## Electric fluid dispenser for a collaborative robot's wrist

**Who and why**
- Machine builders fit it to small robots that lay beads of grease, sealant or one-component glue.
- A separate pump feeds it through a hose. There is no compressed air at the wrist.

**Fluids and output**
- 50 ml/min at 50,000 cP, 20 ml/min at 150,000 cP and 1 ml/min at 3,000,000 cP. Some fluids are filled.
- Beads of up to 30 s without a break, and suck-back at the end.
- Feed pressure up to 5 bar; no more than 0.5 ml/min may creep out at rest.
- A blocked outlet is detected and reported.

**Size and mass**
- At most 145 x 75 x 185 mm without nozzle, and 1.0 kg dry, for robots of 3 kg payload and up.
- With a 105 mm nozzle, the tip is no more than 210 mm below the wrist face.
- The robot's wrist body is up to 90 mm in diameter.

**Must fit**
- Wrist flange ISO 9409-1-50-4-M6, with its 6 mm locating pin.
- Hose fitting: 1/4 NPT male.
- Cartridge nozzles with M15 x 1.5 thread.
- Robot cable: M8, eight poles, with 24 V, RS485 and digital signals; 1.2 A (29 W) at most.

**Environment and use**
- IP65, 0 to 50 °C.
- The operator removes the metering parts for cleaning with the tool on the robot, using at most one hand tool and leaving the electronics closed.
- A status light shows on the side away from the wrist.

**Volume and cost**
- 300 a year.
- Works cost of €900 or less, to sell at about €3,000.
- Tooling budget for the whole product: €10,000.

# The design

## What the fluid and the wrist ask

A 30 s bead at 50 ml/min is 25 ml. The tool must therefore pump continuously, reverse for suck-back and withstand a blocked nozzle. With 0.89 kg of tool and 0.1 kg of fluid and hose, all taken at the pump's axis 76.35 mm from the flange axis, the wrist holds 0.99 x 9.81 x 0.076 = 0.74 N m.

| Choice | Alternative | Why it loses |
|---|---|---|
| Auger | Piston metering | 25 ml in a 20 mm bore needs 80 mm of stroke and as much again for its drive; with a motor it fills the 185 mm |
| Auger | Rubber-lined progressive cavity pump | The rubber must suit every fluid, and fillers wear it |
| Pump beside the wrist | Pump under the wrist | The 259.5 mm stack with nozzle would hang wholly below the flange; the limit is 210 |
| Direct drive | Planetary gearbox | About 30 mm more makes 197 mm, and it adds cost and backlash |
| Frameless motor | Complete motor in a sealed sleeve | A 2.5 mm aluminium sleeve, 47 mm long, adds about 57 g and doubles up the end shields |

## Beside the wrist

A flat bracket carries the pump below and the motor above. The motor's flat side stands 76.35 - 21.15 = 55.2 mm from the flange axis, 10.2 mm clear of a 90 mm wrist. The tip lies 186.1 mm below the wrist face.

The bracket's neck is 34 x 10 mm. At ten times gravity its stress is at most 7,400 / 567 = 13.1 MPa. Screw heads and motor recess set the thickness: the wrist counterbores are 6.5 mm deep and the coil room is 5.5 mm deep.

## Sizing the auger and its motor

The auger is 12 mm outside and 7 mm at the root, with 7.5 mm pitch. Its channel section is (5.2 + 6.5) / 2 x 2.5 = 14.6 mm². Half the surface travel of 38 mm a turn, times that section and about 0.7 for wall drag and leakage, gives 0.19 ml a turn.

| Fluid | Speed | Output | Torque needed, estimated | Motor gives at 0.8 A |
|---|---|---|---|---|
| 50,000 cP | 300 rpm | 57 ml/min | 0.17 N m | 0.2 N m |
| 150,000 cP | 120 rpm | 23 ml/min | 0.2 N m | 0.27 N m |
| 3,000,000 cP | 6 rpm | 1.1 ml/min | 0.2 N m | 0.27 N m |

On these estimates a NEMA 17 stepper covers all three without gearing, but by only 0.03 N m at 300 rpm; the torques have to be measured. At its full 1.2 A a phase, a stall would put an estimated 38 bar on a throwaway nozzle. The controller therefore limits the current to 0.8 A, which leaves two thirds of the torque and about 0.67 x 38 = 25 bar at a stall, plus up to 5 bar of feed.

## A motor without its own housing

Bracket and cap are the end shields of a bare stator and rotor. The air gap is (22 - 21.85) / 2 = 0.075 mm, so centring matters. A bonded spacer in the bracket and a spigot on the cap enter the stator at 21.98 mm. Each has its bearing seat true to that spigot within 0.02 mm. Two 625 bearings carry the rotor, preloaded by a wave washer.

The design load for the pump's parts is the 38 bar of a stall at full current. On the 12.3 mm bore that pushes the auger up with 3.8 x 119 = 450 N. A 6800 bearing, too small for this load, leads it into the spacer, whose flange lies against the bracket's underside. That bearing has 0.15 mm of room all round, so it does not fight the rotor's bearings over the axis.

A sleeve joins the shafts. Two set screws hold it on the motor's flats, and the auger's hexagon enters from below. The auger passes the lip seal and is driven on the dry side, so no socket or screw sits in paste.

## Paste, pressure and leaks

The feed enters below the seal, past a plain neck. At 5 bar the seal sees 0.5 x 104 = 52 N, which presses it on to its shoulder. A spring-loaded PTFE lip suits that pressure. A weep hole behind it shows leakage and admits the key for the auger's screw.

The inlet block hangs under a tab of the bracket, and its spigot floats 0.2 mm a side in an O-ring. The tab alone then sets its height. Feed pressure pushes the block outward with 0.5 x 266 = 133 N, 25 mm below the tab. This makes 3.3 N m, or about 570 N shared by two M6 screws.

The barrel is separate from the pump body so that it can be cleaned. A knurled union nut clamps it, and a dog on the body takes its torque. Its thinnest wall, under the O-ring groove, is 1.13 mm: 3.8 x 6.17 / 1.13 = 21 MPa at a stall at full current.

## Electronics above the motor

One 36 mm board lies on a carrier in the cap. A sensor under it reads a magnet on the shaft's end; lag means a blocked outlet. A silicone pad takes the driver's heat into the cap, at about 0.0025 / (3 x 0.000077) = 11 K/W once squeezed.

Eight leads run from the M8 socket to a latching plug. Four phase wires rise through a slot in the cap's floor to a friction-lock plug. A light pipe shows the board's lamp on the face away from the wrist. The lid's O-ring lies above every hole in the cap's inner wall.

## Making 300 a year

One casting die could spend the tooling budget, so the housings are cut from stock.

| Piece | Material | Process | What it asks of the shape |
|---|---|---|---|
| Bracket, cap, inlet block | Aluminium 6061-T6 | Milled, anodised | Cutter radii in corners; features reached from few sides |
| Pump body | Aluminium 6061-T6 | Milled, then turned, anodised | Wet bores on the axis open from below |
| Spacer | Aluminium 6061-T6 | Turned, anodised | Spigot and motor bearing seat in one chucking |
| Nut | Aluminium 6061-T6 | Turned, anodised | Cut knurl |
| Barrel | Aluminium 6061-T6 | Turned, hard anodised | 0.04 mm allowance for the coat |
| Auger | Stainless steel 420 | Turned, hardened, ground | One piece, with a centre hole |
| Drive shaft | Stainless steel 303 | Turned, broached | Round pilot for the hexagon |
| Magnet holder | Brass C360 | Turned | Seats from both ends |
| Lid | Acetal | Milled | Skirt and tongue from below |
| Board carrier | PA12 | Nylon powder printing | Flat frame |
| Control board | FR4 | Etched, soldered | Notch for the phase wires |
| Thermal pad, label | Silicone, PET | Cut from sheet | Flat outlines |

Motor parts, bearings, seals, connector, nozzle and screws are bought.

## Building and cleaning it

1. Bond the spacer in the bracket. Add stator, rotor and cap, and tighten four M3 x 40 screws from inside the cap.
2. Fit the drive shaft, then the pump body with four M3 x 30 screws from below. These use the other ends of the same threaded holes, so the pump comes off with the motor closed.
3. Add inlet block, board, connector and lid.
4. Push in the auger and tighten its screw; add barrel, nut and nozzle.

For cleaning, switch off the 24 V and relieve the feed; nozzle, nut and barrel then come off by hand. A 2 mm key through the weep hole frees the auger.

## Against the brief

| Target | Verdict |
|---|---|
| 145 x 75 x 185 mm | Met: 130 x 63.9 x 167, light pipe included, shut-off valve not |
| 1.0 kg | Met: 0.89 kg before the valve is added; 0.99 kg with fluid and hose, of 3 kg payload |
| Tip within 210 mm | Met: 186.1 mm |
| 90 mm wrist body | Met: 10.2 mm clear |
| Flange, hose, nozzle and cable fits | Met as drawn: four M6 holes on 50 mm and a 6 mm pin hole, 1/4 NPT, M15 x 1.5, eight-pole M8 |
| Filled fluids | Not shown; wear of auger, bore and lip seal is to be tested |
| Three outputs | To be tested at the 0.8 A limit; estimates are 57, 23 and 1.1 ml/min |
| 30 s bead, suck-back | Bead met by endless rotation; suck-back, by turning back, to be tested |
| 5 bar feed | To be tested for leaks |
| Creep of 0.5 ml/min | Missed at full feed with thinner fluids: about 0.4 x 5 / 0.25 = 8 ml/min at 150,000 cP and 5 bar. With the feed set to the fluid, 0.4 is the estimate, to be tested |
| Blockage report | To be tested |
| 24 V, 1.2 A | To be tested; at 300 rpm full current would take an estimated 23 W and the 0.8 A limit at most 14 W, plus the valve's share |
| IP65, 0 to 50 °C | To be tested; the motor's heat at 50 °C has to be worked out first |
| Cleaning with one tool | Met: a 2 mm key, lid closed |
| Status light | Met: light pipe faces away from the wrist |
| 300 a year | Not shown: no piece made for this tool needs a casting or moulding tool, but machining and assembly hours have to be worked out |
| €900 works cost, €10,000 tooling | Not costed, which must be done before release; stock machining, direct drive and bought nozzles serve both |

Two weak spots, the open channel and the thrust bearing, must change before release. The rest stay open:

- **Air gap:** at the tolerance limits the rotor may stand 0.057 mm off centre, which leaves 0.018 mm. The motor maker's limits for bore and rotor must confirm this; if they don't, the spigots must fit closer.
- **Open channel:** the model has no shut-off valve yet, so the user must set the feed to the fluid. The 5 bar is for the stiffest pastes; 150,000 cP wants about 0.25 bar, and 50,000 cP a third of that. To meet the creep target at any feed, an electric shut-off valve must close the inlet whenever the auger rests. Whether one for filled pastes fits is still to be checked: 75 - 63.9 = 11.1 mm in front of the port, 1.0 - 0.89 = 0.11 kg and 29 - 14 = 15 W are free.
- **Weep hole:** behind it, only the bearings' rubbing seals, an O-ring and the spacer's bond protect the motor. If a water jet gets past them, the hole needs a cover.
- **Stall:** the throwaway nozzle should give way first, which is to be tested. The 6800's static rating is 0.6 to 0.9 kN by maker, and so small a bearing should take only a quarter of that axially, at most 0.23 kN. A stall at 0.8 A already gives 2.5 x 119 = 300 N, so one with a higher axial rating must replace it and be checked for dents after 450 N. Because a bursting nozzle can hurt someone nearby, its burst pressure has to be measured before release and must lie safely above the 25 + 5 = 30 bar of a stall at 0.8 A and full feed; otherwise the limit comes down further. The 50,000 cP output allows no less than 0.17 / 0.3 = 57% of full current, or about 0.57 x 38 = 22 bar at a stall, 27 with full feed; a nozzle too weak for that must be replaced by a stronger one.
- **First board:** motor current and input levels need measuring.

design.py (build123d, millimetres) builds the pieces and their assembly, and ends with product, the parts list, where each made piece names the folder of its shop programs. Its other words: bodies: what moves as one, the first standing still; joins: how the copies of a body hold; joints: a tree, each at 0 in the pose drawn; after: joints that move first; holds_by: the pair that keeps a setting, or hand, or load; flexible: thin and springy; cables: drawn only; order: each copy with the way it comes from, and how far; show: about six seconds of the product at work; stands: false if it is held, hung or bolted down; mounted: what a wall, door or bench holds; comes_out: pulls right out; part_of: the larger machine; yearly: how many are made in a year; spec: the ratings, loads, sizes and flows of such a product; drives: what moves each axis; tools: tool points with their payload; tolerances: datums, sizes and fits that matter, by piece. Part 1 of 2:

FILE: design.py
"""Electric auger dispenser for high-viscosity fluids, carried on a collaborative robot's wrist.

The auger is the z axis and the nozzle points down. The wrist flange lies toward -x, the inlet faces -y, the connector +y.
Bracket and cap are the end shields of a frameless stepper. Four screws from above hold the motor on the bracket, and four from below the pump.
The auger is one piece; its shank passes the lip seal and is driven on the dry side, so that no screw or socket lies in the fluid.
"""
from math import ceil, cos, pi, radians, sin, sqrt, tan

from build123d import *


# Envelope, and the section that cap, motor, bracket and pump body share
LENGTH, HEIGHT = 129, 167
SIDE, NECK_W = 42.3, 34
HALF = SIDE / 2
CORNER_R = 1
EDGE = 0.3  # broken edges
LEAD_IN = 0.5  # chamfer at bores and spigots
SLIP = 0.04  # comes off each spigot that is pushed in by hand

# Bracket, with the wrist face to ISO 9409-1-50-4-M6
BRACKET_T, RING_D, RING_BORE, NECK_BLEND = 10, 63, 31.5, 20
REACH = LENGTH - RING_D / 2 - HALF
WRIST_PCD, WRIST_SINK = 50, 6.5
M6_CLEAR, M6_SINK_D = 6.6, 10.5
PIN_D, PIN_DEPTH = 6, 6  # blind H7 hole for the locating pin that comes with the tool
TAB_W, TAB_OUT = 32.3, 11.2
TAB_SCREW_X, TAB_SCREW_OUT, TAB_SINK = 9.75, 5.35, 5
TAB_SCREWS = [(side * TAB_SCREW_X, -HALF - TAB_SCREW_OUT) for side in (-1, 1)]
INNER_R = 3.2  # where neck and tab meet the pad
LABEL_X, LABEL_W, LABEL_L, LABEL_T, LABEL_R = -31.5, 13, 25, 0.2, 1

# Frameless NEMA 17 stepper
STACK_H, STACK_D = 30.4, 50
STACK_LAYERS, STACK_SEAM = 30, 0.1  # the seam of every second lamination
STACK_PITCH, M3_CLEAR = 31, 3.4
STACK_SCREWS = [(i * STACK_PITCH / 2, j * STACK_PITCH / 2) for i, j in ((1, 1), (-1, 1), (-1, -1), (1, -1))]
MOTOR_SCREW_L, STACK_SCREW_L, STACK_SCREW_BITE = 40, 30, 4.5  # they enter the bracket's tapped holes from either end
MOTOR_SINK_D, MOTOR_SEAT = 6, MOTOR_SCREW_L - STACK_SCREW_BITE - STACK_H  # the head has more play than the shank, and the lid's sealing wall stays whole
PILOT_D, PILOT_H = 22, 1  # the stator's bore, and how far the end shields enter it
SHIELD_SPIGOT_D = PILOT_D - 0.02  # a close fit: these two spigots alone centre the rotor in its air gap
ROTOR_D, ROTOR_GAP, ROTOR_HUB_D = 21.85, 1.5, 7
POLES, POLE_W, POLE_SHOE_D, YOKE_D, COIL_W, COIL_OUT = 8, 4, 24.6, 35.6, 9.6, 4
COIL_ROOM_D, COIL_ROOM_H = 36, 5.5
STACK_RING, STACK_GLAND_D, STACK_GLAND_H = (36, 1), 38.6, 0.78
MOTOR_SHAFT_D, MOTOR_SHAFT_L, MOTOR_FLAT, MOTOR_FLAT_L, MOTOR_TAIL = 5, 16, 2, 5, 8  # two flats at right angles
BEARING_D, BEARING_W, BEARING_SINK = 16, 5, 0.5  # 625
THRUST_BORE, THRUST_D, THRUST_DEPTH = 10, 19, 1  # 6800, as wide as the 625
THRUST_ROOM_D, THRUST_ABUTMENT_D = THRUST_D + 0.3, 16.5  # its outer ring is free all round, so that it takes thrust alone
THRUST_RING = (16, 1.5)  # keeps that ring on its shoulder and from turning, and shuts the gap round it
ABUTMENT_D, WAVE_H = 13, 0.8
MAGNET_D, MAGNET_H, HOLDER_D, HOLDER_BORE, HOLDER_WEB, HOLDER_H = 6, 2.5, 8, 2.5, 0.8, 5.5
HOLDER_VENT, BOND_GAP = 2.5, 0.05

# Pump body; depths count down from its top
BODY_H, CONE_ANGLE = 43.6, 34
STACK_SINK_D = 7
STACK_SEAT = STACK_SCREW_L - STACK_SCREW_BITE
BOSS_D, BOSS_L, FINE_PITCH = 24, 15, 1.5  # M24 x 1.5
RELIEF_W, RELIEF_DEPTH = 3, 1.15  # thread reliefs
DOG_W, DOG_L, DOG_BORE, DOG_D = 4.8, 2.5, 18.4, BOSS_D - 2  # stands on the boss's end and takes the barrel's torque
SPACER_FLANGE_D, SPACER_FLANGE_H = 26, 2
END_PLAY = 0.15  # under the spacer's flange, so that the body seats on the bracket
SHAFT_ROOM_D, SHAFT_ROOM_END = 16, 13
DRAIN_D = 3  # the weep hole, which also passes the 2 mm key for the auger's set screw
SEAL_D, SEAL_H, LAND_H, LAND_D = 14, 4, 1.5, 10
SEAL_PRESS = 0.1  # its case is this much over its seat
SEAL_TOP = SHAFT_ROOM_END + LAND_H
CHAMBER_D, CHAMBER_TOP = 14.5, SEAL_TOP + SEAL_H + LEAD_IN
BODY_SEATS = [(SPACER_FLANGE_D, 0, SPACER_FLANGE_H + END_PLAY), (SHAFT_ROOM_D, SPACER_FLANGE_H + END_PLAY, SHAFT_ROOM_END)]  # diameter, from depth, to depth
SPIGOT_D, RING_LEAD = 17, 1.5  # the barrel's seat, and the length of the cone that leads its ring in

# Inlet, female 1/4-18 NPT
PORT_DEPTH = 25
PORT_D, PORT_CORE, PORT_PITCH, PORT_TAPER, PORT_THREAD_L = 13.48, 11.5, 1.411, 1 / 16, 10  # diameters at the mouth, to ASME B1.20.1
PORT_END_D = PORT_D - PORT_TAPER * PORT_THREAD_L  # the thread is cut tapered, and drawn plain at its small end's size
PORT_SINK_D = 14.2
PORT_BORE = 10.8
INLET_SPIGOT_D, INLET_SPIGOT_L, FEED_D = 16, 5, 11
INLET_SEAT_D = INLET_SPIGOT_D + 0.4  # the bracket's tab alone sets the block's height, and the spigot floats in its ring
FLUID_RING, GLAND_D, GLAND_H = (16, 1.5), 18.4, 2.1
TAB_SCREW_L, TAB_THREAD_L, TAB_DRILL_L = 16, 13, 16

# Drive shaft and auger
COLLAR_D, COLLAR_H = 12, 11.5
SET_SCREW_D, SET_SCREW_PITCH, SET_SCREW_L = 4, 0.7, 4
SET_SCREW_DOWN, AUGER_SCREW_DOWN = 3.2, 8.5  # below the collar's top
HEX_AF, HEX_L, HEX_PLAY, HEX_BLANK_D, HEX_TIP_D, CENTRE_D = 5, 6, 0.1, 6, 4.6, 2  # the play comes off the auger's flats
SOCKET_L, SOCKET_PILOT_D = 6.3, 5.1
SET_SCREWS = [(0, SET_SCREW_DOWN, MOTOR_FLAT), (90, SET_SCREW_DOWN, MOTOR_FLAT),
              (180, AUGER_SCREW_DOWN, (HEX_AF - HEX_PLAY) / 2)]  # angle, depth, and how far from the axis its flat lies
AUGER_NECK_D = 8
AUGER_NECK_L, AUGER_SHOULDER_D, AUGER_LEAD = 18, 7, 2  # a cone from the shoulder opens the seal's lip
AUGER_D, AUGER_ROOT_D, FLIGHT_L, FLIGHT_W, FLIGHT_ANGLE = 12, 7, 36, 1, 30  # trapezoidal, with that width at the crest
AUGER_PITCH = 7.5  # augers of 5 and 10 pitch fit the same bore and socket
AUGER_RELIEF, AUGER_NOSE = 3, 1.5
CHANNEL_FLOOR = AUGER_PITCH - FLIGHT_W - (AUGER_D - AUGER_ROOT_D) * tan(radians(FLIGHT_ANGLE / 2))
AUGER_L = AUGER_NECK_L + AUGER_RELIEF + FLIGHT_L

# Knurled nut, barrel and nozzle
NUT_D, NUT_L, NUT_CHAMFER, NUT_GAP, NUT_MOUTH = 30, 30, 3, 0.5, 19.5
KNURL_STARTS, KNURL_LEAD, KNURL_DEPTH, KNURL_TIP, KNURL_LAND = 40, 140, 0.2, 0.24, 0.04  # diamond knurl: crossed 90 degree grooves
NUT_BORE, NUT_LIP = 22.5, 3  # the lip hides the stub's relief, so that all of the stub that shows is threaded
BARREL_BORE, BARREL_SPIGOT_L, BARREL_D, OUTLET_D = 12.3, 26.5, 22, 10
BARREL_GAP = 0.3  # over its collar: the barrel seats with its tip
BARREL_RING, BARREL_GROOVE_D, BARREL_GROOVE_W, BARREL_GROOVE_LAND = (14, 1.5), 14.6, 2, 1.5
WAIST_D, WAIST_FROM, WAIST_TO = 16.4, 4, 20  # the spigot is relieved between its two lands
KEYWAY_W, KEYWAY_FLOOR = 5, 8.7
PULL_GROOVE_D, PULL_GROOVE_DOWN = 19, 6.5
NOSE_ROOM = 1.5  # from the start of the auger's nose to the end of its bore
HARD_COAT = 0.04  # the barrel's hard anodising grows its spigot and closes its bore by this
STUB_D = 15  # M15 x 1.5, the thread of sealant cartridge nozzles
NOZZLE_L, NOZZLE_TIP_D, NOZZLE_CONE_D, NOZZLE_WALL = 105, 5.4, 14.8, 1
NOZZLE_COLLAR_D, NOZZLE_COLLAR_L, NOZZLE_SLEEVE_D, NOZZLE_SLEEVE_L = 18.4, 5.5, 17.4, 18
NOZZLE_RIB_END, NOZZLE_RIB_W = 40, 1.5

# Cap and lid; heights count up from the cap's underside
CAP_H, LID_T, LID_CHAMFER = 40, 3, 1
CAP_WALL, CAP_FLOOR, CAP_ROOM_R = 2.5, 11, 5.5
CAP_ROOM = SIDE - 2 * CAP_WALL
MOUTH_R, MOUTH_H = 3.2, 5  # the unbroken wall that the lid seals on; its corners clear the motor screws' counterbores
WIRE_SLOT_Y, WIRE_SLOT_L, WIRE_SLOT_W = -14.5, 13, 5.5  # passes the motor's plug
CONNECTOR_Z, CONNECTOR_D, CONNECTOR_AF, CONNECTOR_HEX_T, CONNECTOR_NOSE_D, CONNECTOR_OUT = 28.5, 8, 10, 2.2, 9.5, 9
CONNECTOR_CORNERS_D = 11.2
CONNECTOR_PITCH, CONNECTOR_IN, CONNECTOR_NUT_T = 0.5, 6.5, 2.5
CONNECTOR_RING, CONNECTOR_NECK_D, CONNECTOR_GLAND_D, CONNECTOR_GLAND_H = (7, 1), 7.2, 8.8, 1.3
CONNECTOR_MOUTH_D, CONNECTOR_MOUTH_ANGLE = 9.3, 60  # the cone that leads the ring into its gland, under the connector's hexagon
CONNECTOR_FLAT, CUTOUT_PLAY, CUTOUT_R = 3.5, 0.1, 1.6
CONTACT_R = 1.8  # contacts 1 to 7 lie round contact 8; their uneven spacing, the key, is drawn even
SLOT_W, SLOT_H = 8.1, 6.3
SLOT_DEPTH = 1.6  # leaves a web behind the lid's tongue
LAMP_Y, LAMP_Z, LAMP_D, LAMP_HEAD_D, LAMP_OUT = -7.5, 18.2, 3, 4, 1
LAMP_IN, LAMP_PRESS, LAMP_BARB = 7, 0.1, 1
LID_SCREW_Z, LID_SCREW_HEAD = 34.8, 6.72
LID_SCREW_L, LID_THREAD_L, LID_DRILL_L = 10, 8.5, 10
SKIRT_PLAY, SKIRT_H = 0.1, 4.5  # the skirt is moved by its play toward the side screw, whose boss then lies on the wall
SKIRT, SKIRT_R = CAP_ROOM - 2 * SKIRT_PLAY, MOUTH_R - SKIRT_PLAY
LID_BOSS_X, LID_BOSS_W, LID_BOSS_H = 6, 9, 9.5
TONGUE_W, TONGUE_H = 7.9, 6.1
TONGUE_T, TONGUE_CHAMFER, TONGUE_GAP, TONGUE_GAP_L = 1.5, 1, 1.5, 19
LID_CORD, LID_GLAND, LID_GROOVE_W, LID_GROOVE_LAND = 1.5, 1.25, 2, 0.8
LID_ROOT, LID_ROOT_R = CAP_ROOM - 2 * LID_GLAND, MOUTH_R - LID_GLAND
PRY_W, PRY_IN, PRY_H, PRY_R = 9, 1.5, 0.8, 2  # notch for a blade, on the side toward the wrist

# Control board on its carrier
BOARD, BOARD_R, BOARD_T = 36, 5, 1.6
BOARD_SCREWS, BOARD_HOLE, BOARD_SCREW_L = [(-14.5, 0), (14.5, 0)], 2.7, 8
NOTCH_W, NOTCH_Y = 6.5, -13
CARRIER, CARRIER_T, CARRIER_RIM, CARRIER_BOSS_D = 36.7, 2.5, 1.6, 6
PAD_AT, PAD_SIDE, PAD_T, PAD_R, PAD_WINDOW = (4, 11.5), 8, 3, 1, 8.8
MOTOR_SOCKET_AT, SIGNAL_SOCKET_AT = (4, -5), (-7, -3)
MOTOR_SOCKET, MOTOR_PLUG, MOTOR_WAY = (12, 5, 6.6), (9.8, 3.6, 6.9), 2  # JST PH, 4 ways
SIGNAL_SOCKET, SIGNAL_PLUG, SIGNAL_WAY = (13.25, 4.25, 4.2), (11.25, 3, 5.6), 1.25  # JST GH, 8 ways
SOCKET_FLOOR, PLUG_GRIP, WIRE_BOW = 1.7, 0.06, 5

# Levels in the product
Z_TIP = 0
Z_NOZZLE = Z_TIP + NOZZLE_L
Z_NUT = Z_NOZZLE - NUT_LIP + NUT_L
Z_BODY = Z_NUT + NUT_GAP + BODY_H
Z_STACK = Z_BODY + BRACKET_T
Z_CAP = Z_STACK + STACK_H
Z_LID = Z_CAP + CAP_H
Z_BOARD = Z_CAP + CAP_FLOOR + CARRIER_T
Z_PARTS = Z_BOARD + BOARD_T
Z_THRUST = Z_BODY - THRUST_DEPTH
Z_AUGER = Z_THRUST - COLLAR_H
Z_PORT = Z_BODY - PORT_DEPTH
Z_BARREL = Z_BODY - BODY_H - BOSS_L - BARREL_GAP
BARREL_L = Z_BARREL - Z_NOZZLE
STUB_L = HEIGHT - (Z_LID + LID_T - Z_NOZZLE)
BARREL_BORE_END = Z_BARREL - (Z_AUGER - AUGER_L + AUGER_NOSE - NOSE_ROOM)
BARREL_GROOVE_TOP = BARREL_SPIGOT_L - BARREL_GROOVE_LAND
CHAMBER_END = Z_BODY - Z_BARREL - BARREL_SPIGOT_L
DRAIN_DEPTH = THRUST_DEPTH + AUGER_SCREW_DOWN
CAP_SEAT_END = BEARING_SINK - PILOT_H + BEARING_W + WAVE_H
SPACER_SEAT = BEARING_SINK + BEARING_W
THRUST_SEAT = SPACER_FLANGE_H - THRUST_DEPTH + BEARING_W

UP = (Align.CENTER, Align.CENTER, Align.MIN)
DOWN = (Align.CENTER, Align.CENTER, Align.MAX)


def drill_point(d, angle=118):
    """Length of a drill's cone."""
    return d / 2 / tan(radians(angle / 2))


def cone_depth(radius):
    """How far below the pump body's top its coned underside lies at that radius."""
    return BODY_H - (radius - NUT_D / 2) * tan(radians(CONE_ANGLE))


def turned(*corners):
    """Half section of a round piece, from its corners as (diameter, z)."""
    with BuildSketch(Plane.XZ, mode=Mode.PRIVATE) as half:
        Polygon(*[(d / 2, z) for d, z in corners], align=None)
    return half.sketch


def tapped(d, pitch, thread_l, drill_l):
    """The room of a blind tapped hole that goes down from z = 0."""
    core = d - pitch
    with BuildPart(mode=Mode.PRIVATE) as hole:
        revolve(turned((0, 0), (d, 0), (d, -thread_l), (core, -thread_l), (core, -drill_l), (0, -drill_l - drill_point(core))), Axis.Z)
    return hole.part


def housing_section():
    """The square with cut corners of lid, cap and pump body."""
    with BuildSketch(mode=Mode.PRIVATE) as outline:
        Rectangle(SIDE, SIDE)
        chamfer(outline.vertices(), (SIDE - NECK_W) / 2)
        fillet(outline.vertices(), CORNER_R)
    return outline.sketch


def bracket_outline():
    """Wrist ring, neck, motor pad and the tab that carries the inlet block."""
    neck, tab, front = NECK_W / 2, TAB_W / 2, -HALF - TAB_OUT
    root = tab - HALF - neck
    with BuildSketch(mode=Mode.PRIVATE) as outline:
        Polygon((-REACH, -neck), (-HALF, -neck), (-tab, root), (-tab, front), (tab, front), (tab, root), (HALF, -neck),
                (HALF, neck), (neck, HALF), (-neck, HALF), (-HALF, neck), (-REACH, neck), align=None)
        with Locations((-REACH, 0)):
            Circle(RING_D / 2)

        def at(*spots):
            return [outline.vertices().sort_by_distance((x, y, 0))[0] for x, y in spots]

        meet = sqrt((RING_D / 2) ** 2 - neck ** 2) - REACH
        fillet(at((meet, neck), (meet, -neck)), NECK_BLEND)
        fillet(at((-HALF, neck), (-HALF, -neck), (-tab, root), (tab, root)), INNER_R)
        fillet(at((HALF, -neck), (HALF, neck), (neck, HALF), (-neck, HALF)), CORNER_R)
        fillet(at((-tab, front), (tab, front)), LEAD_IN)
    return outline.sketch


def inlet_outline():
    """The inlet block's face about its port; the foot follows the edge of the pump body's cone."""
    side = TAB_W / 2
    corner, middle = PORT_DEPTH - cone_depth(sqrt(side ** 2 + HALF ** 2)), PORT_DEPTH - cone_depth(HALF)
    with BuildSketch(mode=Mode.PRIVATE) as outline:
        with BuildLine():
            Polyline((side, corner), (side, PORT_DEPTH), (-side, PORT_DEPTH), (-side, corner))
            ThreePointArc((-side, corner), (0, middle), (side, corner))
        make_face()
        fillet(outline.vertices(), LEAD_IN)
    return outline.sketch


def lid_skirt():
    """The section of the lid's skirt."""
    with BuildSketch(mode=Mode.PRIVATE) as outline, Locations((SKIRT_PLAY, 0)):
        RectangleRounded(SKIRT, SKIRT, SKIRT_R)
    return outline.sketch


def radial(angle, radius, z):
    """A plane that faces outward from the auger's axis."""
    way = Vector(cos(radians(angle)), sin(radians(angle)))
    return Plane(origin=way * radius + (0, 0, z), x_dir=(0, 0, 1), z_dir=way)


def connector_cutout():
    """The D-shaped hole in the cap's wall that keeps the connector from turning."""
    with BuildSketch(Plane(origin=(0, HALF, CONNECTOR_Z), x_dir=(1, 0, 0), z_dir=(0, -1, 0)), mode=Mode.PRIVATE) as cutout:
        Circle(CONNECTOR_D / 2 + CUTOUT_PLAY)
        with Locations((0, -CONNECTOR_FLAT - CUTOUT_PLAY)):
            Rectangle(CONNECTOR_D, CONNECTOR_D, align=(Align.CENTER, Align.MAX), mode=Mode.SUBTRACT)
        fillet(cutout.vertices().group_by(Axis.Y)[0], CUTOUT_R)
    return cutout.sketch


def board_outline():
    """Square board with a notch for the motor's wires."""
    with BuildSketch(mode=Mode.PRIVATE) as outline:
        RectangleRounded(BOARD, BOARD, BOARD_R)
        with Locations((0, NOTCH_Y)):
            RectangleRounded(NOTCH_W, BOARD / 2, 1, align=(Align.CENTER, Align.MAX), mode=Mode.SUBTRACT)
    return outline.sketch


# ---------------------------------------------------------------- made pieces

def make_bracket():
    with BuildPart() as bracket:
        extrude(bracket_outline(), BRACKET_T)
        top, under = Plane.XY.offset(BRACKET_T), Plane(origin=(0, 0, 0), x_dir=(1, 0, 0), z_dir=(0, 0, -1))
        for face in (top, under):
            with Locations(face):
                CounterSinkHole(PILOT_D / 2, PILOT_D / 2 + LEAD_IN, counter_sink_angle=90)
                with Locations((-REACH, 0)):
                    CounterSinkHole(RING_BORE / 2, RING_BORE / 2 + LEAD_IN, counter_sink_angle=90)
        with Locations(under), Locations((-REACH, 0)), PolarLocations(WRIST_PCD / 2, 4, 45):
            CounterBoreHole(M6_CLEAR / 2, M6_SINK_D / 2, WRIST_SINK)
        with Locations(top):
            with Locations((-REACH, WRIST_PCD / 2)):
                CounterSinkHole(PIN_D / 2, PIN_D / 2 + EDGE, PIN_DEPTH, 90)
            with Locations(*TAB_SCREWS):
                CounterBoreHole(M6_CLEAR / 2, M6_SINK_D / 2, TAB_SINK)
            with Locations(*STACK_SCREWS):
                Hole(3 / 2)
            # room for the coil ends, with the gland of the stator's ring at its rim
            CounterBoreHole(COIL_ROOM_D / 2, STACK_GLAND_D / 2, STACK_GLAND_H, COIL_ROOM_H)
    return bracket.part


def make_pump_body():
    end, root = -BODY_H - BOSS_L, BOSS_D - 2 * RELIEF_DEPTH
    with BuildPart() as body:
        extrude(housing_section(), end)
        # coned underside and threaded boss
        revolve(turned((0, 0), (2 * NUT_D, 0), (2 * NUT_D, -cone_depth(NUT_D)), (NUT_D, -BODY_H), (root, -BODY_H),
                       (root, -BODY_H - RELIEF_W), (BOSS_D, -BODY_H - RELIEF_W), (BOSS_D, end + 1), (DOG_D, end), (0, end)),
                Axis.Z, mode=Mode.INTERSECT)
        # dog that keys the barrel
        with BuildSketch(Plane.XY.offset(end)):
            Circle(DOG_D / 2)
            Circle(DOG_BORE / 2, mode=Mode.SUBTRACT)
            Rectangle(BOSS_D, DOG_W, align=(Align.MIN, Align.CENTER), mode=Mode.INTERSECT)
        extrude(amount=-DOG_L)
        # the spacer's seat and the dry room of the drive shaft
        for d, start, stop in BODY_SEATS:
            revolve(turned((0, -start), (d + 2 * EDGE, -start), (d, -start - EDGE), (d, -stop), (0, -stop)), Axis.Z, mode=Mode.SUBTRACT)
        Hole(LAND_D / 2)
        # from below: the barrel's seat, the feed chamber, and the seat of the lip seal, which the feed presses on to its shoulder
        revolve(turned((0, -SEAL_TOP), (SEAL_D, -SEAL_TOP), (SEAL_D, -SEAL_TOP - SEAL_H), (CHAMBER_D, -CHAMBER_TOP), (CHAMBER_D, -CHAMBER_END),
                       (SPIGOT_D, -CHAMBER_END), (SPIGOT_D, end + RING_LEAD), (SPIGOT_D + 2 * LEAD_IN, end), (0, end)), Axis.Z, mode=Mode.SUBTRACT)
        with Locations(*STACK_SCREWS):
            Hole(M3_CLEAR / 2)
            with Locations((0, 0, -STACK_SEAT)):
                Cylinder(STACK_SINK_D / 2, BODY_H, align=DOWN, mode=Mode.SUBTRACT)
        with Locations(Plane.XZ.offset(HALF)), Locations((0, -PORT_DEPTH)):
            CounterBoreHole(FEED_D / 2, INLET_SEAT_D / 2, INLET_SPIGOT_L + EDGE, HALF)
            CounterSinkHole(GLAND_D / 2, GLAND_D / 2 + EDGE, GLAND_H, 90)
        # weep hole under the neck, behind the seal
        with Locations(Plane(origin=(-HALF, 0, -DRAIN_DEPTH), z_dir=(-1, 0, 0))):
            Hole(DRAIN_D / 2, HALF)
    return body.part


def make_inlet_block():
    """Built along its port: z = 0 lies on the pump body, and the spigot points up."""
    with BuildPart() as block:
        extrude(mirror(inlet_outline(), Plane.XZ, mode=Mode.PRIVATE), TAB_OUT, dir=(0, 0, -1))
        Cylinder(INLET_SPIGOT_D / 2, INLET_SPIGOT_L, align=UP)
        chamfer(block.edges().sort_by(Axis.Z)[-1], LEAD_IN)
        with Locations(Plane(origin=(0, 0, -TAB_OUT), z_dir=(0, 0, -1))):
            CounterSinkHole(PORT_BORE / 2, PORT_SINK_D / 2, counter_sink_angle=90)
            CounterBoreHole(PORT_BORE / 2, PORT_END_D / 2, PORT_THREAD_L)
        with Locations(Plane.XZ.offset(PORT_DEPTH)), Locations((-TAB_SCREW_X, -TAB_SCREW_OUT), (TAB_SCREW_X, -TAB_SCREW_OUT)):
            add(tapped(6, 1, TAB_THREAD_L, TAB_DRILL_L), mode=Mode.SUBTRACT)
    return block.part


def make_cap():
    under = Plane(origin=(0, 0, 0), x_dir=(1, 0, 0), z_dir=(0, 0, -1))
    with BuildPart() as cap:
        extrude(housing_section(), CAP_H)
        # the floor is the motor's rear end shield
        with Locations(under):
            CounterBoreHole(COIL_ROOM_D / 2, STACK_GLAND_D / 2, STACK_GLAND_H, COIL_ROOM_H)
        with Locations((0, 0, -PILOT_H)):
            Cylinder(SHIELD_SPIGOT_D / 2, PILOT_H + COIL_ROOM_H, align=UP)
        chamfer(cap.edges().sort_by(Axis.Z)[0], EDGE)
        with Locations(under.offset(PILOT_H)):
            CounterSinkHole(BEARING_D / 2, BEARING_D / 2 + EDGE, PILOT_H + CAP_SEAT_END, 90)
        Hole(ABUTMENT_D / 2)
        # room for the electronics
        with BuildSketch(Plane.XY.offset(CAP_FLOOR)):
            RectangleRounded(CAP_ROOM, CAP_ROOM, CAP_ROOM_R)
        extrude(amount=CAP_H, mode=Mode.SUBTRACT)
        with BuildSketch(Plane.XY.offset(CAP_H)):
            RectangleRounded(CAP_ROOM, CAP_ROOM, MOUTH_R)
        extrude(amount=-MOUTH_H, mode=Mode.SUBTRACT)
        chamfer(cap.faces().sort_by(Axis.Z)[-1].inner_wires()[0].edges(), LEAD_IN)
        with Locations((0, 0, CAP_H)), Locations(*STACK_SCREWS):
            CounterBoreHole(M3_CLEAR / 2, MOTOR_SINK_D / 2, CAP_H - MOTOR_SEAT)
        with BuildSketch(), Locations((0, WIRE_SLOT_Y)):
            SlotOverall(WIRE_SLOT_L, WIRE_SLOT_W)
        extrude(amount=CAP_FLOOR, mode=Mode.SUBTRACT)
        with Locations(*BOARD_SCREWS):
            Hole(2.5 / 2)
        # slot for the lid's tongue, and under it the connector's hole with the gland of its ring
        with BuildSketch(Plane.XZ.offset(-HALF)), Locations((0, CAP_H)):
            RectangleRounded(SLOT_W, 2 * SLOT_H, CUTOUT_R)
        extrude(amount=SLOT_DEPTH, mode=Mode.SUBTRACT)
        extrude(connector_cutout(), 2 * CAP_WALL, mode=Mode.SUBTRACT)
        with Locations(radial(90, HALF, CONNECTOR_Z)):
            Hole(CONNECTOR_GLAND_D / 2, CONNECTOR_GLAND_H)
            lead = (CONNECTOR_MOUTH_D - CONNECTOR_GLAND_D) / 2 / tan(radians(CONNECTOR_MOUTH_ANGLE / 2))
            Cone(CONNECTOR_GLAND_D / 2, CONNECTOR_MOUTH_D / 2, lead, align=DOWN, mode=Mode.SUBTRACT)
        with Locations(Plane.YZ.offset(HALF)):
            with Locations((0, LID_SCREW_Z)):
                CounterSinkHole(M3_CLEAR / 2, LID_SCREW_HEAD / 2, 2 * CAP_WALL, 90)
            with Locations((LAMP_Y, LAMP_Z)):
                Hole(LAMP_D / 2, 2 * CAP_WALL)
    return cap.part


def make_lid():
    """z = 0 lies on the cap's rim. The tongue lets it in only with its boss toward the side screw."""
    with BuildPart() as lid:
        extrude(lid_skirt(), -SKIRT_H)
        with Locations((LID_BOSS_X, 0)):
            Box(CAP_ROOM / 2 - LID_BOSS_X, LID_BOSS_W, LID_BOSS_H, align=(Align.MIN, Align.CENTER, Align.MAX))
        chamfer(lid.edges().group_by(Axis.Z)[0], LEAD_IN)
        extrude(housing_section(), LID_T)
        chamfer(lid.edges().group_by(Axis.Z)[-1], LID_CHAMFER)
        # the ring's groove lies above every hole in the cap's wall
        with BuildSketch(Plane.XY.offset(-LID_GROOVE_LAND)):
            Rectangle(SIDE, SIDE)
            RectangleRounded(LID_ROOT, LID_ROOT, LID_ROOT_R, mode=Mode.SUBTRACT)
        extrude(amount=-LID_GROOVE_W, mode=Mode.SUBTRACT)
        # behind the tongue: a gap for the cap's web, and the groove's lower lip left out so that the ring goes in
        for y, z in ((HALF - TONGUE_T - TONGUE_GAP / 2, 0), ((LID_ROOT + TONGUE_GAP) / 2, -LID_GROOVE_LAND)):
            with BuildSketch(Plane.XY.offset(z)), Locations((0, y)):
                SlotCenterToCenter(TONGUE_GAP_L, TONGUE_GAP)
            extrude(amount=-SKIRT_H, mode=Mode.SUBTRACT)
        with BuildSketch(Plane.XZ.offset(-HALF)) as tongue:
            Rectangle(TONGUE_W, TONGUE_H, align=(Align.CENTER, Align.MAX))
            chamfer(tongue.vertices().group_by(Axis.Y)[0], TONGUE_CHAMFER)
        extrude(amount=TONGUE_T)
        with BuildSketch(), Locations((PRY_IN - PRY_R - HALF, 0)):
            SlotOverall(PRY_W, 2 * PRY_R, rotation=90)
        extrude(amount=PRY_H, mode=Mode.SUBTRACT)
        with Locations(radial(0, CAP_ROOM / 2, LID_SCREW_Z - CAP_H)):
            add(tapped(3, 0.5, LID_THREAD_L, LID_DRILL_L), mode=Mode.SUBTRACT)
    return lid.part


def make_knurled_nut():
    relief, root, rise = BOSS_D + LEAD_IN, NUT_D - 2 * KNURL_DEPTH, KNURL_LEAD / KNURL_STARTS
    foot, high = root / 2 - KNURL_TIP / 4, rise / 2 - KNURL_TIP / 4
    wide, rows = high * pi * root / KNURL_LEAD, int(2 * (NUT_L - NUT_CHAMFER) / rise) + 2
    # one column of the diamonds that the crossed grooves leave standing
    with BuildPart() as column:
        with Locations(*[Location((0, 0, -row * rise / 2), (0, 0, 0 if row % 2 else 180 / KNURL_STARTS)) for row in range(rows)]):
            ConvexPolyhedron([(foot, wide, 0), (foot, 0, high), (foot, -wide, 0), (foot, 0, -high), (foot + high, 0, 0)])
        top, bottom = -LEAD_IN - KNURL_LAND, NUT_CHAMFER - NUT_L + KNURL_LAND
        revolve(turned((2 - NUT_D, top + 1), (-NUT_D, top), (-NUT_D, bottom), (2 - NUT_D, bottom - 1)), Axis.Z, mode=Mode.INTERSECT)
    with BuildPart() as nut:
        revolve(turned((0, 0), (NUT_D - 2 * LEAD_IN, 0), (root, KNURL_DEPTH - LEAD_IN), (root, NUT_CHAMFER - KNURL_DEPTH - NUT_L),
                       (NUT_D - 2 * NUT_CHAMFER, -NUT_L), (0, -NUT_L)), Axis.Z)
        revolve(turned((0, 0), (relief, 0), (BOSS_D, -LEAD_IN / 2), (BOSS_D, -BOSS_L), (relief, -BOSS_L), (relief, -BOSS_L - RELIEF_W),
                       (NUT_BORE, -BOSS_L - RELIEF_W), (NUT_BORE, NUT_LIP - NUT_L), (NUT_MOUTH, NUT_LIP - NUT_L),
                       (NUT_MOUTH, EDGE - NUT_L), (NUT_MOUTH + 2 * EDGE, -NUT_L), (0, -NUT_L)), Axis.Z, mode=Mode.SUBTRACT)
        with PolarLocations(0, KNURL_STARTS):
            add(column.part, clean=False)
    return nut.part


def make_barrel():
    """z = 0 is the top of its collar. The nut draws its tip against the pump body, and the ring just behind the tip keeps the spigot dry."""
    spigot, bore, root = SPIGOT_D - SLIP - HARD_COAT, BARREL_BORE + HARD_COAT, STUB_D - 2 * RELIEF_DEPTH
    top, end = BARREL_SPIGOT_L, -BARREL_L - STUB_L
    with BuildPart() as barrel:
        revolve(turned((0, top), (spigot - 2 * EDGE, top), (spigot, top - LEAD_IN), (spigot, WAIST_TO), (WAIST_D, WAIST_TO - 1),
                       (WAIST_D, WAIST_FROM + 1), (spigot, WAIST_FROM), (spigot, 0), (BARREL_D - 2 * EDGE, 0), (BARREL_D, -EDGE),
                       (BARREL_D, EDGE - BARREL_L), (BARREL_D - 2 * EDGE, -BARREL_L), (root, -BARREL_L),
                       (root, -BARREL_L - RELIEF_W), (STUB_D, -BARREL_L - RELIEF_W), (STUB_D, end + 1), (STUB_D - 2, end), (0, end)), Axis.Z)
        # grooves for the ring, and for the fingers that pull the barrel
        for d, z, width in ((BARREL_GROOVE_D, BARREL_GROOVE_TOP, BARREL_GROOVE_W), (PULL_GROOVE_D, -PULL_GROOVE_DOWN, RELIEF_W)):
            revolve(turned((d, z), (NUT_D, z), (NUT_D, z - width), (d, z - width)), Axis.Z, mode=Mode.SUBTRACT)
        with BuildSketch(Plane.YZ.offset(KEYWAY_FLOOR)):
            SlotCenterToCenter(2 * DOG_L, KEYWAY_W, rotation=90)
        extrude(amount=BARREL_D / 2, mode=Mode.SUBTRACT)
        revolve(turned((0, top), (bore + 2 * LEAD_IN, top), (bore, top - LEAD_IN), (bore, -BARREL_BORE_END),
                       (0, -BARREL_BORE_END - drill_point(bore))), Axis.Z, mode=Mode.SUBTRACT)
        Hole(OUTLET_D / 2)
    return barrel.part


def make_auger():
    """z = 0 is the shoulder that bears on the drive shaft. The flight is left-handed: it delivers when it turns clockwise as seen from the motor."""
    first, deep = -AUGER_NECK_L - AUGER_RELIEF, AUGER_D / 4
    with BuildPart() as groove:
        with BuildLine():
            Helix(AUGER_PITCH, AUGER_PITCH, AUGER_ROOT_D / 2, lefthand=True)
        with BuildSketch(Plane.XZ), Locations((AUGER_ROOT_D / 2, 0)):
            mouth = CHANNEL_FLOOR / 2 + deep * tan(radians(FLIGHT_ANGLE / 2))
            Polygon((0, -CHANNEL_FLOOR / 2), (deep, -mouth), (deep, mouth), (0, CHANNEL_FLOOR / 2), align=None)
        sweep(is_frenet=True)
    with BuildPart() as auger:
        revolve(turned((0, first), (AUGER_D, first), (AUGER_D, AUGER_NOSE - AUGER_L), (AUGER_ROOT_D - 1, -AUGER_L), (0, -AUGER_L)), Axis.Z)
        for turn in range(ceil(FLIGHT_L / AUGER_PITCH) + 2):
            with Locations((0, 0, first - turn * AUGER_PITCH)):
                add(groove.part, rotation=(0, 0, 90), mode=Mode.SUBTRACT)
        # shank, with its centre hole
        revolve(turned((0, HEX_L - CENTRE_D / 2), (CENTRE_D, HEX_L), (HEX_TIP_D, HEX_L), (HEX_BLANK_D, HEX_L - 1), (HEX_BLANK_D, 0),
                       (AUGER_SHOULDER_D, 0), (AUGER_NECK_D, -AUGER_LEAD), (AUGER_NECK_D, -AUGER_NECK_L),
                       (AUGER_ROOT_D - SLIP, -AUGER_NECK_L), (AUGER_ROOT_D - SLIP, first), (0, first)), Axis.Z)
        with BuildSketch():
            Circle(AUGER_NECK_D / 2)
            RegularPolygon((HEX_AF - HEX_PLAY) / 2, 6, major_radius=False, rotation=30, mode=Mode.SUBTRACT)
        extrude(amount=HEX_L, mode=Mode.SUBTRACT)
    return auger.part


def make_drive_shaft():
    """A sleeve that takes the motor's shaft from above and the auger's hexagon from below. z = 0 leads the auger's thrust into the bearing."""
    with BuildPart() as shaft:
        Cylinder(THRUST_BORE / 2, BEARING_W, align=UP)
        Cylinder(COLLAR_D / 2, COLLAR_H, align=DOWN)
        chamfer([shaft.edges().sort_by(Axis.Z)[k] for k in (0, -1)], EDGE)
        with Locations((0, 0, BEARING_W)):
            CounterSinkHole(MOTOR_SHAFT_D / 2, MOTOR_SHAFT_D / 2 + EDGE, counter_sink_angle=90)
        with Locations(Plane(origin=(0, 0, -COLLAR_H), z_dir=(0, 0, -1))):
            CounterSinkHole(SOCKET_PILOT_D / 2, HEX_BLANK_D / 2, SOCKET_L + EDGE, 90)
        with BuildSketch(Plane.XY.offset(-COLLAR_H)):
            RegularPolygon(HEX_AF / 2, 6, major_radius=False, rotation=30)
        extrude(amount=SOCKET_L, mode=Mode.SUBTRACT)
        with Locations(*[radial(angle, 0, -down) for angle, down, _ in SET_SCREWS]):
            Cylinder(SET_SCREW_D / 2, COLLAR_D, align=UP, mode=Mode.SUBTRACT)
    return shaft.part


def make_bearing_spacer():
    """Centres pump body, bracket and stator on each other, seats the motor's front bearing and backs the thrust bearing."""
    top, flange = BRACKET_T + PILOT_H, SPACER_FLANGE_D - SLIP
    with BuildPart() as spacer:
        Cylinder(SHIELD_SPIGOT_D / 2, top, align=UP)
        Cylinder(flange / 2, SPACER_FLANGE_H, align=DOWN)
        chamfer([spacer.edges().sort_by(Axis.Z)[k] for k in (0, -1)], EDGE)
        with Locations((0, 0, top)):
            CounterSinkHole(BEARING_D / 2, BEARING_D / 2 + EDGE, SPACER_SEAT, 90)
        with Locations(Plane(origin=(0, 0, -SPACER_FLANGE_H), z_dir=(0, 0, -1))):
            CounterSinkHole(THRUST_ROOM_D / 2, THRUST_ROOM_D / 2 + EDGE, THRUST_SEAT, 90)
            CounterBoreHole(ABUTMENT_D / 2, THRUST_ABUTMENT_D / 2, THRUST_SEAT + BEARING_SINK)
    return spacer.part


def make_magnet_holder():
    """z = 0 lies on the end of the motor's shaft."""
    top = HOLDER_H - HOLDER_BORE
    with BuildPart() as holder:
        with Locations((0, 0, top)):
            Cylinder(HOLDER_D / 2, HOLDER_H, align=DOWN)
            CounterSinkHole((MAGNET_D + BOND_GAP) / 2, MAGNET_D / 2 + EDGE, top - HOLDER_WEB, 90)
        with Locations(Plane(origin=(0, 0, -HOLDER_BORE), z_dir=(0, 0, -1))):
            CounterSinkHole((MOTOR_SHAFT_D + BOND_GAP) / 2, MOTOR_SHAFT_D / 2 + EDGE, HOLDER_BORE, 90)
        Hole(HOLDER_VENT / 2)
    return holder.part


def make_board_carrier():
    with BuildPart() as carrier:
        with BuildSketch():
            RectangleRounded(CARRIER, CARRIER, CAP_ROOM_R)
            RectangleRounded(CARRIER - 2 * CARRIER_RIM, CARRIER - 2 * CARRIER_RIM, CAP_ROOM_R - CARRIER_RIM, mode=Mode.SUBTRACT)
            with Locations(*BOARD_SCREWS):
                RectangleRounded(CARRIER_BOSS_D + 1, CARRIER_BOSS_D, 1)
                Circle(3 / 2, mode=Mode.SUBTRACT)
            # window that keeps the thermal pad under the driver
            with Locations(PAD_AT):
                RectangleRounded(PAD_WINDOW + 2 * CARRIER_RIM, PAD_WINDOW + 2 * CARRIER_RIM, PAD_R)
                RectangleRounded(PAD_WINDOW, PAD_WINDOW, PAD_R, mode=Mode.SUBTRACT)
        extrude(amount=CARRIER_T)
    return carrier.part


def make_control_board():
    with BuildPart() as board:
        extrude(board_outline(), BOARD_T)
        with Locations(*BOARD_SCREWS):
            Hole(BOARD_HOLE / 2)
    return board.part


def make_thermal_pad():
    """Drawn free; the board squeezes it to the carrier's thickness."""
    with BuildPart() as pad:
        with BuildSketch():
            RectangleRounded(PAD_SIDE, PAD_SIDE, PAD_R)
        extrude(amount=PAD_T)
    return pad.part


def make_label():
    with BuildPart() as label:
        with BuildSketch():
            RectangleRounded(LABEL_W, LABEL_L, LABEL_R)
        extrude(amount=LABEL_T)
    return label.part


# ---------------------------------------------------------------- bought pieces

def make_stator():
    with BuildPart() as stator:
        with BuildSketch() as sheet:
            Rectangle(SIDE, SIDE)
            Circle(STACK_D / 2, mode=Mode.INTERSECT)
        extrude(amount=STACK_H)
        with BuildSketch(*[Plane.XY.offset(STACK_H * k / STACK_LAYERS) for k in range(1, STACK_LAYERS)]):
            add(sheet.sketch)
            offset(amount=-STACK_SEAM, mode=Mode.SUBTRACT)
        extrude(amount=STACK_SEAM, mode=Mode.SUBTRACT)
        with BuildSketch():
            Circle(YOKE_D / 2)
            Circle(POLE_SHOE_D / 2, mode=Mode.SUBTRACT)
            with PolarLocations(YOKE_D / 2, POLES):
                Rectangle(YOKE_D / 2, POLE_W, mode=Mode.SUBTRACT)
            Circle(PILOT_D / 2)
            with PolarLocations(PILOT_D / 2, POLES, 180 / POLES):
                Rectangle(POLE_W, POLE_W / 2)
            with Locations(*STACK_SCREWS):
                Circle(M3_CLEAR / 2)
        extrude(amount=STACK_H, mode=Mode.SUBTRACT)
    return stator.part


def make_winding():
    """Eight coils on the stator's poles, and the ring of wire that links them."""
    inner, depth = POLE_SHOE_D / 2 + LEAD_IN, 4.2
    with BuildPart() as coil:
        with BuildSketch(Plane.YZ), Locations((0, STACK_H / 2)):
            RectangleRounded(COIL_W, STACK_H + 2 * COIL_OUT, COIL_OUT)
            Rectangle(POLE_W, STACK_H, mode=Mode.SUBTRACT)
        extrude(amount=depth)
    with BuildPart() as winding:
        with BuildSketch(Plane.XY.offset(STACK_H + 2)):
            Circle(inner + 3)
            Circle(inner + 1, mode=Mode.SUBTRACT)
        extrude(amount=COIL_OUT - 1.5)
        with PolarLocations(inner, POLES):
            add(coil.part)
    return winding.part


def make_rotor():
    """Two pole cups with the magnet between them, on their shaft. z = 0 is the stator's front face."""
    with BuildPart() as rotor:
        with Locations((0, 0, -MOTOR_SHAFT_L)):
            Cylinder(MOTOR_SHAFT_D / 2, MOTOR_SHAFT_L + STACK_H + MOTOR_TAIL, align=UP)
        chamfer(rotor.edges().filter_by(GeomType.CIRCLE), EDGE)
        with Locations((0, 0, STACK_H / 2)):
            Cylinder(ROTOR_HUB_D / 2, STACK_H - 2 * (PILOT_H - BEARING_SINK))
            Cylinder(ROTOR_D / 2, STACK_H - 2 * ROTOR_GAP)
        with BuildSketch(Plane.XY.offset(STACK_H / 2)):
            Circle(PILOT_D / 2)
            Circle(PILOT_D / 2 - 1, mode=Mode.SUBTRACT)
        extrude(amount=1, both=True, mode=Mode.SUBTRACT)
        with Locations((0, 0, -MOTOR_SHAFT_L)), PolarLocations(MOTOR_FLAT, 2, angular_range=180):
            Box(MOTOR_SHAFT_D, MOTOR_SHAFT_D, MOTOR_FLAT_L, align=(Align.MIN, Align.CENTER, Align.MIN), mode=Mode.SUBTRACT)
    return rotor.part


def make_ring(bore, outside, width, edge=0):
    """A bearing's ring or a flat washer."""
    with BuildPart() as ring:
        Cylinder(outside / 2, width, align=UP)
        Hole(bore / 2)
        if edge:
            chamfer(ring.edges().filter_by(GeomType.CIRCLE), edge)
    return ring.part


def make_magnet():
    """Magnetised across its diameter."""
    with BuildPart() as magnet:
        Cylinder(MAGNET_D / 2, MAGNET_H, align=UP)
    return magnet.part


def make_o_ring(bore, cord):
    with BuildPart() as ring:
        Torus((bore + cord) / 2, cord / 2)
    return ring.part


def make_lid_ring():
    """An O-ring as it lies in the lid's groove."""
    with BuildSketch() as groove:
        RectangleRounded(LID_ROOT + LID_CORD, LID_ROOT + LID_CORD, LID_ROOT_R + LID_CORD / 2)
    with BuildPart() as ring:
        with BuildSketch(Plane.XZ), Locations(((LID_ROOT + LID_CORD) / 2, 0)):
            Circle(LID_CORD / 2)
        sweep(path=groove.wire())
    return ring.part


def make_lip_seal():
    """z = 0 is its flat back; the open side faces down, toward the fluid."""
    case = SEAL_D + SEAL_PRESS
    with BuildPart() as seal:
        revolve(turned((AUGER_NECK_D + 0.4, 0), (case - 2 * EDGE, 0), (case, -LEAD_IN), (case, -SEAL_H), (SEAL_D - 1.6, -SEAL_H),
                       (SEAL_D - 1.6, -1.2), (AUGER_NECK_D + 1.6, -1.2), (AUGER_NECK_D + 1.2, EDGE - SEAL_H), (AUGER_NECK_D - 0.2, EDGE - SEAL_H),
                       (AUGER_NECK_D - 0.2, 1.5 - SEAL_H)), Axis.Z)
    return seal.part


def make_nozzle():
    """z = 0 is the mouth of its thread."""
    with BuildPart() as nozzle:
        with BuildSketch():
            Circle(NOZZLE_COLLAR_D / 2)
            with PolarLocations(NOZZLE_COLLAR_D / 2, 40):
                Circle(EDGE, mode=Mode.SUBTRACT)
        extrude(amount=-NOZZLE_COLLAR_L)
        revolve(turned((0, 0), (NOZZLE_SLEEVE_D, 0), (NOZZLE_SLEEVE_D - 1, -NOZZLE_SLEEVE_L), (NOZZLE_CONE_D, -NOZZLE_SLEEVE_L - LEAD_IN),
                       (NOZZLE_TIP_D, -NOZZLE_L), (0, -NOZZLE_L)), Axis.Z)
        fillet(nozzle.edges().sort_by(Axis.Z)[0], LEAD_IN)
        # four gripping ribs
        with BuildSketch(Plane.XZ, Plane.YZ):
            Polygon((-NOZZLE_CONE_D / 2 - EDGE, -NOZZLE_SLEEVE_L), (-NOZZLE_CONE_D / 2 + EDGE, -NOZZLE_RIB_END),
                    (NOZZLE_CONE_D / 2 - EDGE, -NOZZLE_RIB_END), (NOZZLE_CONE_D / 2 + EDGE, -NOZZLE_SLEEVE_L), align=None)
        extrude(amount=NOZZLE_RIB_W / 2, both=True)
        revolve(turned((0, 0), (STUB_D, 0), (STUB_D, NOZZLE_WALL - NOZZLE_SLEEVE_L), (NOZZLE_CONE_D - 2 * NOZZLE_WALL, -NOZZLE_SLEEVE_L),
                       (NOZZLE_TIP_D - 2 * NOZZLE_WALL, -NOZZLE_L), (0, -NOZZLE_L)), Axis.Z, mode=Mode.SUBTRACT)
    return nozzle.part


def make_connector():
    """M8 panel socket, 8 poles, to IEC 61076-2-104. z = 0 is the panel's face."""
    with BuildPart() as connector:
        with BuildSketch():
            RegularPolygon(CONNECTOR_AF / 2, 6, major_radius=False)
            Circle(CONNECTOR_CORNERS_D / 2, mode=Mode.INTERSECT)
        extrude(amount=CONNECTOR_HEX_T)
        Cylinder(CONNECTOR_NOSE_D / 2, CONNECTOR_OUT, align=UP)
        chamfer(connector.edges().sort_by(Axis.Z)[-1], EDGE)
        Cylinder(CONNECTOR_NECK_D / 2, CONNECTOR_GLAND_H, align=DOWN)
        with Locations((0, 0, -CONNECTOR_GLAND_H)):
            Cylinder(CONNECTOR_D / 2, CONNECTOR_IN - CONNECTOR_GLAND_H, align=DOWN)
        with Locations((0, CONNECTOR_FLAT, -CONNECTOR_GLAND_H)):
            Box(CONNECTOR_D, CONNECTOR_D, CONNECTOR_IN, align=(Align.CENTER, Align.MIN, Align.MAX), mode=Mode.SUBTRACT)
        with BuildSketch(Plane.XY.offset(CONNECTOR_OUT)):
            Circle(CONNECTOR_D / 2)
            Circle(2.8, mode=Mode.SUBTRACT)
            Circle(EDGE)
            with PolarLocations(CONTACT_R, 7):
                Circle(EDGE)
        extrude(amount=-6, mode=Mode.SUBTRACT)
    return connector.part


def make_connector_nut():
    with BuildPart() as nut:
        with BuildSketch():
            RegularPolygon(CONNECTOR_AF / 2, 6, major_radius=False)
            Circle(CONNECTOR_D / 2, mode=Mode.SUBTRACT)
        extrude(amount=CONNECTOR_NUT_T)
    return nut.part


def make_light_pipe():
    """z = 0 is the panel's face; two ring barbs hold and seal it, and the slanted end mirrors the board's lamp outward."""
    shank, crest = LAMP_D - 2 * LAMP_PRESS, LAMP_D + LAMP_PRESS
    with BuildPart() as pipe:
        Cylinder(LAMP_HEAD_D / 2, LAMP_OUT, align=UP)
        fillet(pipe.edges().sort_by(Axis.Z)[-1], 0.8)
        Cylinder(shank / 2, LAMP_IN, align=DOWN)
        for z in (-EDGE, -EDGE - LAMP_BARB):
            revolve(turned((0, z), (crest, z), (crest, z - LAMP_BARB / 2), (shank, z - LAMP_BARB), (0, z - LAMP_BARB)), Axis.Z)
        split(bisect_by=Plane(origin=(0, 0, 1 - LAMP_IN), z_dir=(1, 0, 1)))
    return pipe.part


def make_socket(size, plug):
    """Top-entry board socket with a keyway."""
    with BuildPart() as socket:
        Box(*size, align=UP)
        with Locations((0, 0, SOCKET_FLOOR)):
            add(make_plug([side - PLUG_GRIP for side in plug]), mode=Mode.SUBTRACT)
    return socket.part


def make_plug(size):
    """Crimp housing with its key."""
    with BuildPart(mode=Mode.PRIVATE) as plug:
        Box(*size, align=UP)
        with Locations((0, size[1] / 2)):
            Box(size[0] / 3, 1.6, size[2], align=UP)
    return plug.part


def make_screw(d, length, key, head_d=0, head_h=0, countersunk=False):
    """Socket screw: cap head, countersunk, or a set screw without a head."""
    top = 0 if countersunk else head_h
    with BuildPart() as screw:
        Cylinder(d / 2, length, align=DOWN)
        chamfer(screw.edges().sort_by(Axis.Z)[0], d / 10)
        if countersunk:
            Cone(d / 2, head_d / 2, (head_d - d) / 2, align=DOWN)
        elif head_d:
            Cylinder(head_d / 2, head_h, align=UP)
            chamfer(screw.edges().sort_by(Axis.Z)[-1], d / 10)
        with BuildSketch(Plane.XY.offset(top)):
            RegularPolygon(key / 2, 6, major_radius=False)
        extrude(amount=-d / 2, mode=Mode.SUBTRACT)
    return screw.part

def motor_wire(k):
    """From the winding through the cap's floor and the board's notch, over and down into the motor plug."""
    way, top = k - 1.5, Z_PARTS + SOCKET_FLOOR + MOTOR_PLUG[2]
    return {"d": 1.1, "finish": ("black", "green", "red", "blue")[k] + " plastic",
            "through": [["frame", [1.3 * way, WIRE_SLOT_Y, Z_CAP + COIL_OUT + LEAD_IN], [0, 0, 1]],
                        ["frame", [1.3 * way, WIRE_SLOT_Y, top], [0, 0, 1]],
                        ["frame", [(1.3 * way + MOTOR_SOCKET_AT[0] + MOTOR_WAY * way) / 2, (WIRE_SLOT_Y + MOTOR_SOCKET_AT[1]) / 2, top + WIRE_BOW], [0.4, 1, 0]],
                        ["frame", [MOTOR_SOCKET_AT[0] + MOTOR_WAY * way, MOTOR_SOCKET_AT[1], top], [0, 0, -1]]]}


def signal_wire(k):
    """From the potted back of the M8 socket, in a slack bow under the lid, down into the signal plug."""
    contact = (5, 5, 8, 8, 1, 2, 6, 7)[k]
    angle, radius, top = radians(360 * (contact - 1) / 7), CONTACT_R if contact < 8 else 0, Z_PARTS + SOCKET_FLOOR + SIGNAL_PLUG[2]
    x, y, crown = SIGNAL_SOCKET_AT[0], SIGNAL_SOCKET_AT[1] + SIGNAL_WAY * (3.5 - k), Z_LID - SKIRT_H - 1
    return {"d": 0.8, "finish": ("grey", "grey", "red", "red", "white", "brown", "pink", "blue")[k] + " plastic",
            "through": [["frame", [radius * cos(angle), HALF - CONNECTOR_IN, Z_CAP + CONNECTOR_Z + radius * sin(angle)], [0, -1, 0]],
                        ["frame", [x + 2 * WIRE_BOW, y, crown - WIRE_BOW], [0, 0, 1]],
                        ["frame", [x + WIRE_BOW, y, crown], [-1, 0, 0]],
                        ["frame", [x, y, crown - WIRE_BOW], [0, 0, -1]],
                        ["frame", [x, y, top], [0, 0, -1]]]}


if __name__ == "__main__":
    to_back, to_front, to_right = (-90, 0, 0), (90, 0, 0), (0, 90, 0)
    motor_bearings = (Z_STACK + PILOT_H - BEARING_SINK - BEARING_W, Z_CAP - PILOT_H + BEARING_SINK)
    inner_625, outer_625 = make_ring(MOTOR_SHAFT_D, 8.5, BEARING_W, EDGE), make_ring(9, BEARING_D, BEARING_W, EDGE)
    stack_ring, fluid_ring = make_o_ring(*STACK_RING), make_o_ring(*FLUID_RING)
    stack_screw, tab_screw = make_screw(3, STACK_SCREW_L, 2.5, 5.5, 3), make_screw(6, TAB_SCREW_L, 5, 10, 6)
    motor_screw, board_screw = make_screw(3, MOTOR_SCREW_L, 2.5, 5.5, 3), make_screw(2.5, BOARD_SCREW_L, 2, 4.5, 2.5)
    set_screw = make_screw(SET_SCREW_D, SET_SCREW_L, 2)
    assembly = Compound(children=[
        Location((0, 0, Z_BODY)) * make_bracket(),  # Bracket-1
        Location((LABEL_X, 0, Z_BODY - LABEL_T)) * make_label(),  # Label-1
        Location((0, 0, Z_BODY)) * make_bearing_spacer(),  # Bearing spacer-1
        Location((0, 0, Z_STACK)) * make_stator(),  # Motor stator-1
        Location((0, 0, Z_STACK)) * make_winding(),  # Motor winding-1
        Location((0, 0, Z_STACK)) * make_rotor(),  # Motor rotor-1
        *[Location((0, 0, z)) * inner_625 for z in motor_bearings],  # Motor bearing inner ring
        *[Location((0, 0, z)) * outer_625 for z in motor_bearings],  # Motor bearing outer ring
        Location((0, 0, Z_CAP + CAP_SEAT_END - WAVE_H)) * make_ring(12, BEARING_D - 0.2, WAVE_H + 0.2),  # Wave washer-1
        *[Location((0, 0, z)) * stack_ring for z in (Z_STACK - STACK_GLAND_H / 2, Z_CAP + STACK_GLAND_H / 2)],  # Stator O-ring
        Location((0, 0, Z_CAP + MOTOR_TAIL)) * make_magnet_holder(),  # Magnet holder-1
        Location((0, 0, Z_CAP + MOTOR_TAIL + HOLDER_WEB)) * make_magnet(),  # Magnet-1
        Location((0, 0, Z_CAP)) * make_cap(),  # Cap-1
        *[Location((x, y, Z_CAP + MOTOR_SEAT)) * motor_screw for x, y in STACK_SCREWS],  # Motor screw
        Location((0, 0, Z_THRUST)) * make_drive_shaft(),  # Drive shaft-1
        Location((0, 0, Z_THRUST)) * make_ring(THRUST_BORE, 12.9, BEARING_W, EDGE),  # Shaft bearing inner ring-1
        Location((0, 0, Z_THRUST)) * make_ring(13.3, THRUST_D, BEARING_W, EDGE),  # Shaft bearing outer ring-1
        Location((0, 0, (Z_THRUST + Z_BODY - SPACER_FLANGE_H - END_PLAY) / 2)) * make_o_ring(*THRUST_RING),  # Bearing O-ring-1
        *[radial(angle, flat + SET_SCREW_L, Z_THRUST - down).location * set_screw for angle, down, flat in SET_SCREWS],  # Set screw
        Location((0, 0, Z_BODY)) * make_pump_body(),  # Pump body-1
        Location((0, 0, Z_BODY - SEAL_TOP)) * make_lip_seal(),  # Lip seal-1
        *[Location((x, y, Z_BODY - STACK_SEAT), (180, 0, 0)) * stack_screw for x, y in STACK_SCREWS],  # Stack screw
        Location((0, -HALF, Z_PORT), to_back) * make_inlet_block(),  # Inlet block-1
        Location((0, GLAND_H / 2 - HALF, Z_PORT), to_back) * fluid_ring,  # Fluid O-ring-1
        *[Location((x, y, Z_STACK - TAB_SINK)) * tab_screw for x, y in TAB_SCREWS],  # Inlet screw
        Location((0, 0, Z_AUGER)) * make_auger(),  # Auger-1
        Location((0, 0, Z_BARREL + BARREL_GROOVE_TOP - BARREL_GROOVE_W / 2)) * make_o_ring(*BARREL_RING),  # Barrel O-ring-1
        Location((0, 0, Z_BARREL)) * make_barrel(),  # Barrel-1
        Location((0, 0, Z_NUT)) * make_knurled_nut(),  # Knurled nut-1
        Location((0, 0, Z_NOZZLE)) * make_nozzle(),  # Nozzle-1
        Location((0, 0, Z_CAP + CAP_FLOOR)) * make_board_carrier(),  # Board carrier-1
        Location((*PAD_AT, Z_CAP + CAP_FLOOR)) * make_thermal_pad(),  # Thermal pad-1
        Location((0, 0, Z_BOARD)) * make_control_board(),  # Control board-1
        *[Location((x, y, Z_PARTS)) * board_screw for x, y in BOARD_SCREWS],  # Board screw
        Location((*MOTOR_SOCKET_AT, Z_PARTS)) * make_socket(MOTOR_SOCKET, MOTOR_PLUG),  # Phase socket-1
        Location((*MOTOR_SOCKET_AT, Z_PARTS + SOCKET_FLOOR)) * make_plug(MOTOR_PLUG),  # Phase plug-1
        Location((*SIGNAL_SOCKET_AT, Z_PARTS), (0, 0, 90)) * make_socket(SIGNAL_SOCKET, SIGNAL_PLUG),  # Signal socket-1
        Location((*SIGNAL_SOCKET_AT, Z_PARTS + SOCKET_FLOOR), (0, 0, 90)) * make_plug(SIGNAL_PLUG),  # Signal plug-1
        Location((HALF, LAMP_Y, Z_CAP + LAMP_Z), to_right) * make_light_pipe(),  # Light pipe-1
        Location((0, 0, Z_LID)) * make_lid(),  # Lid-1
        Location((0, 0, Z_LID - LID_GROOVE_LAND - LID_GROOVE_W / 2)) * make_lid_ring(),  # Lid O-ring-1
        Location((0, HALF, Z_CAP + CONNECTOR_Z), to_back) * make_connector(),  # M8 connector-1
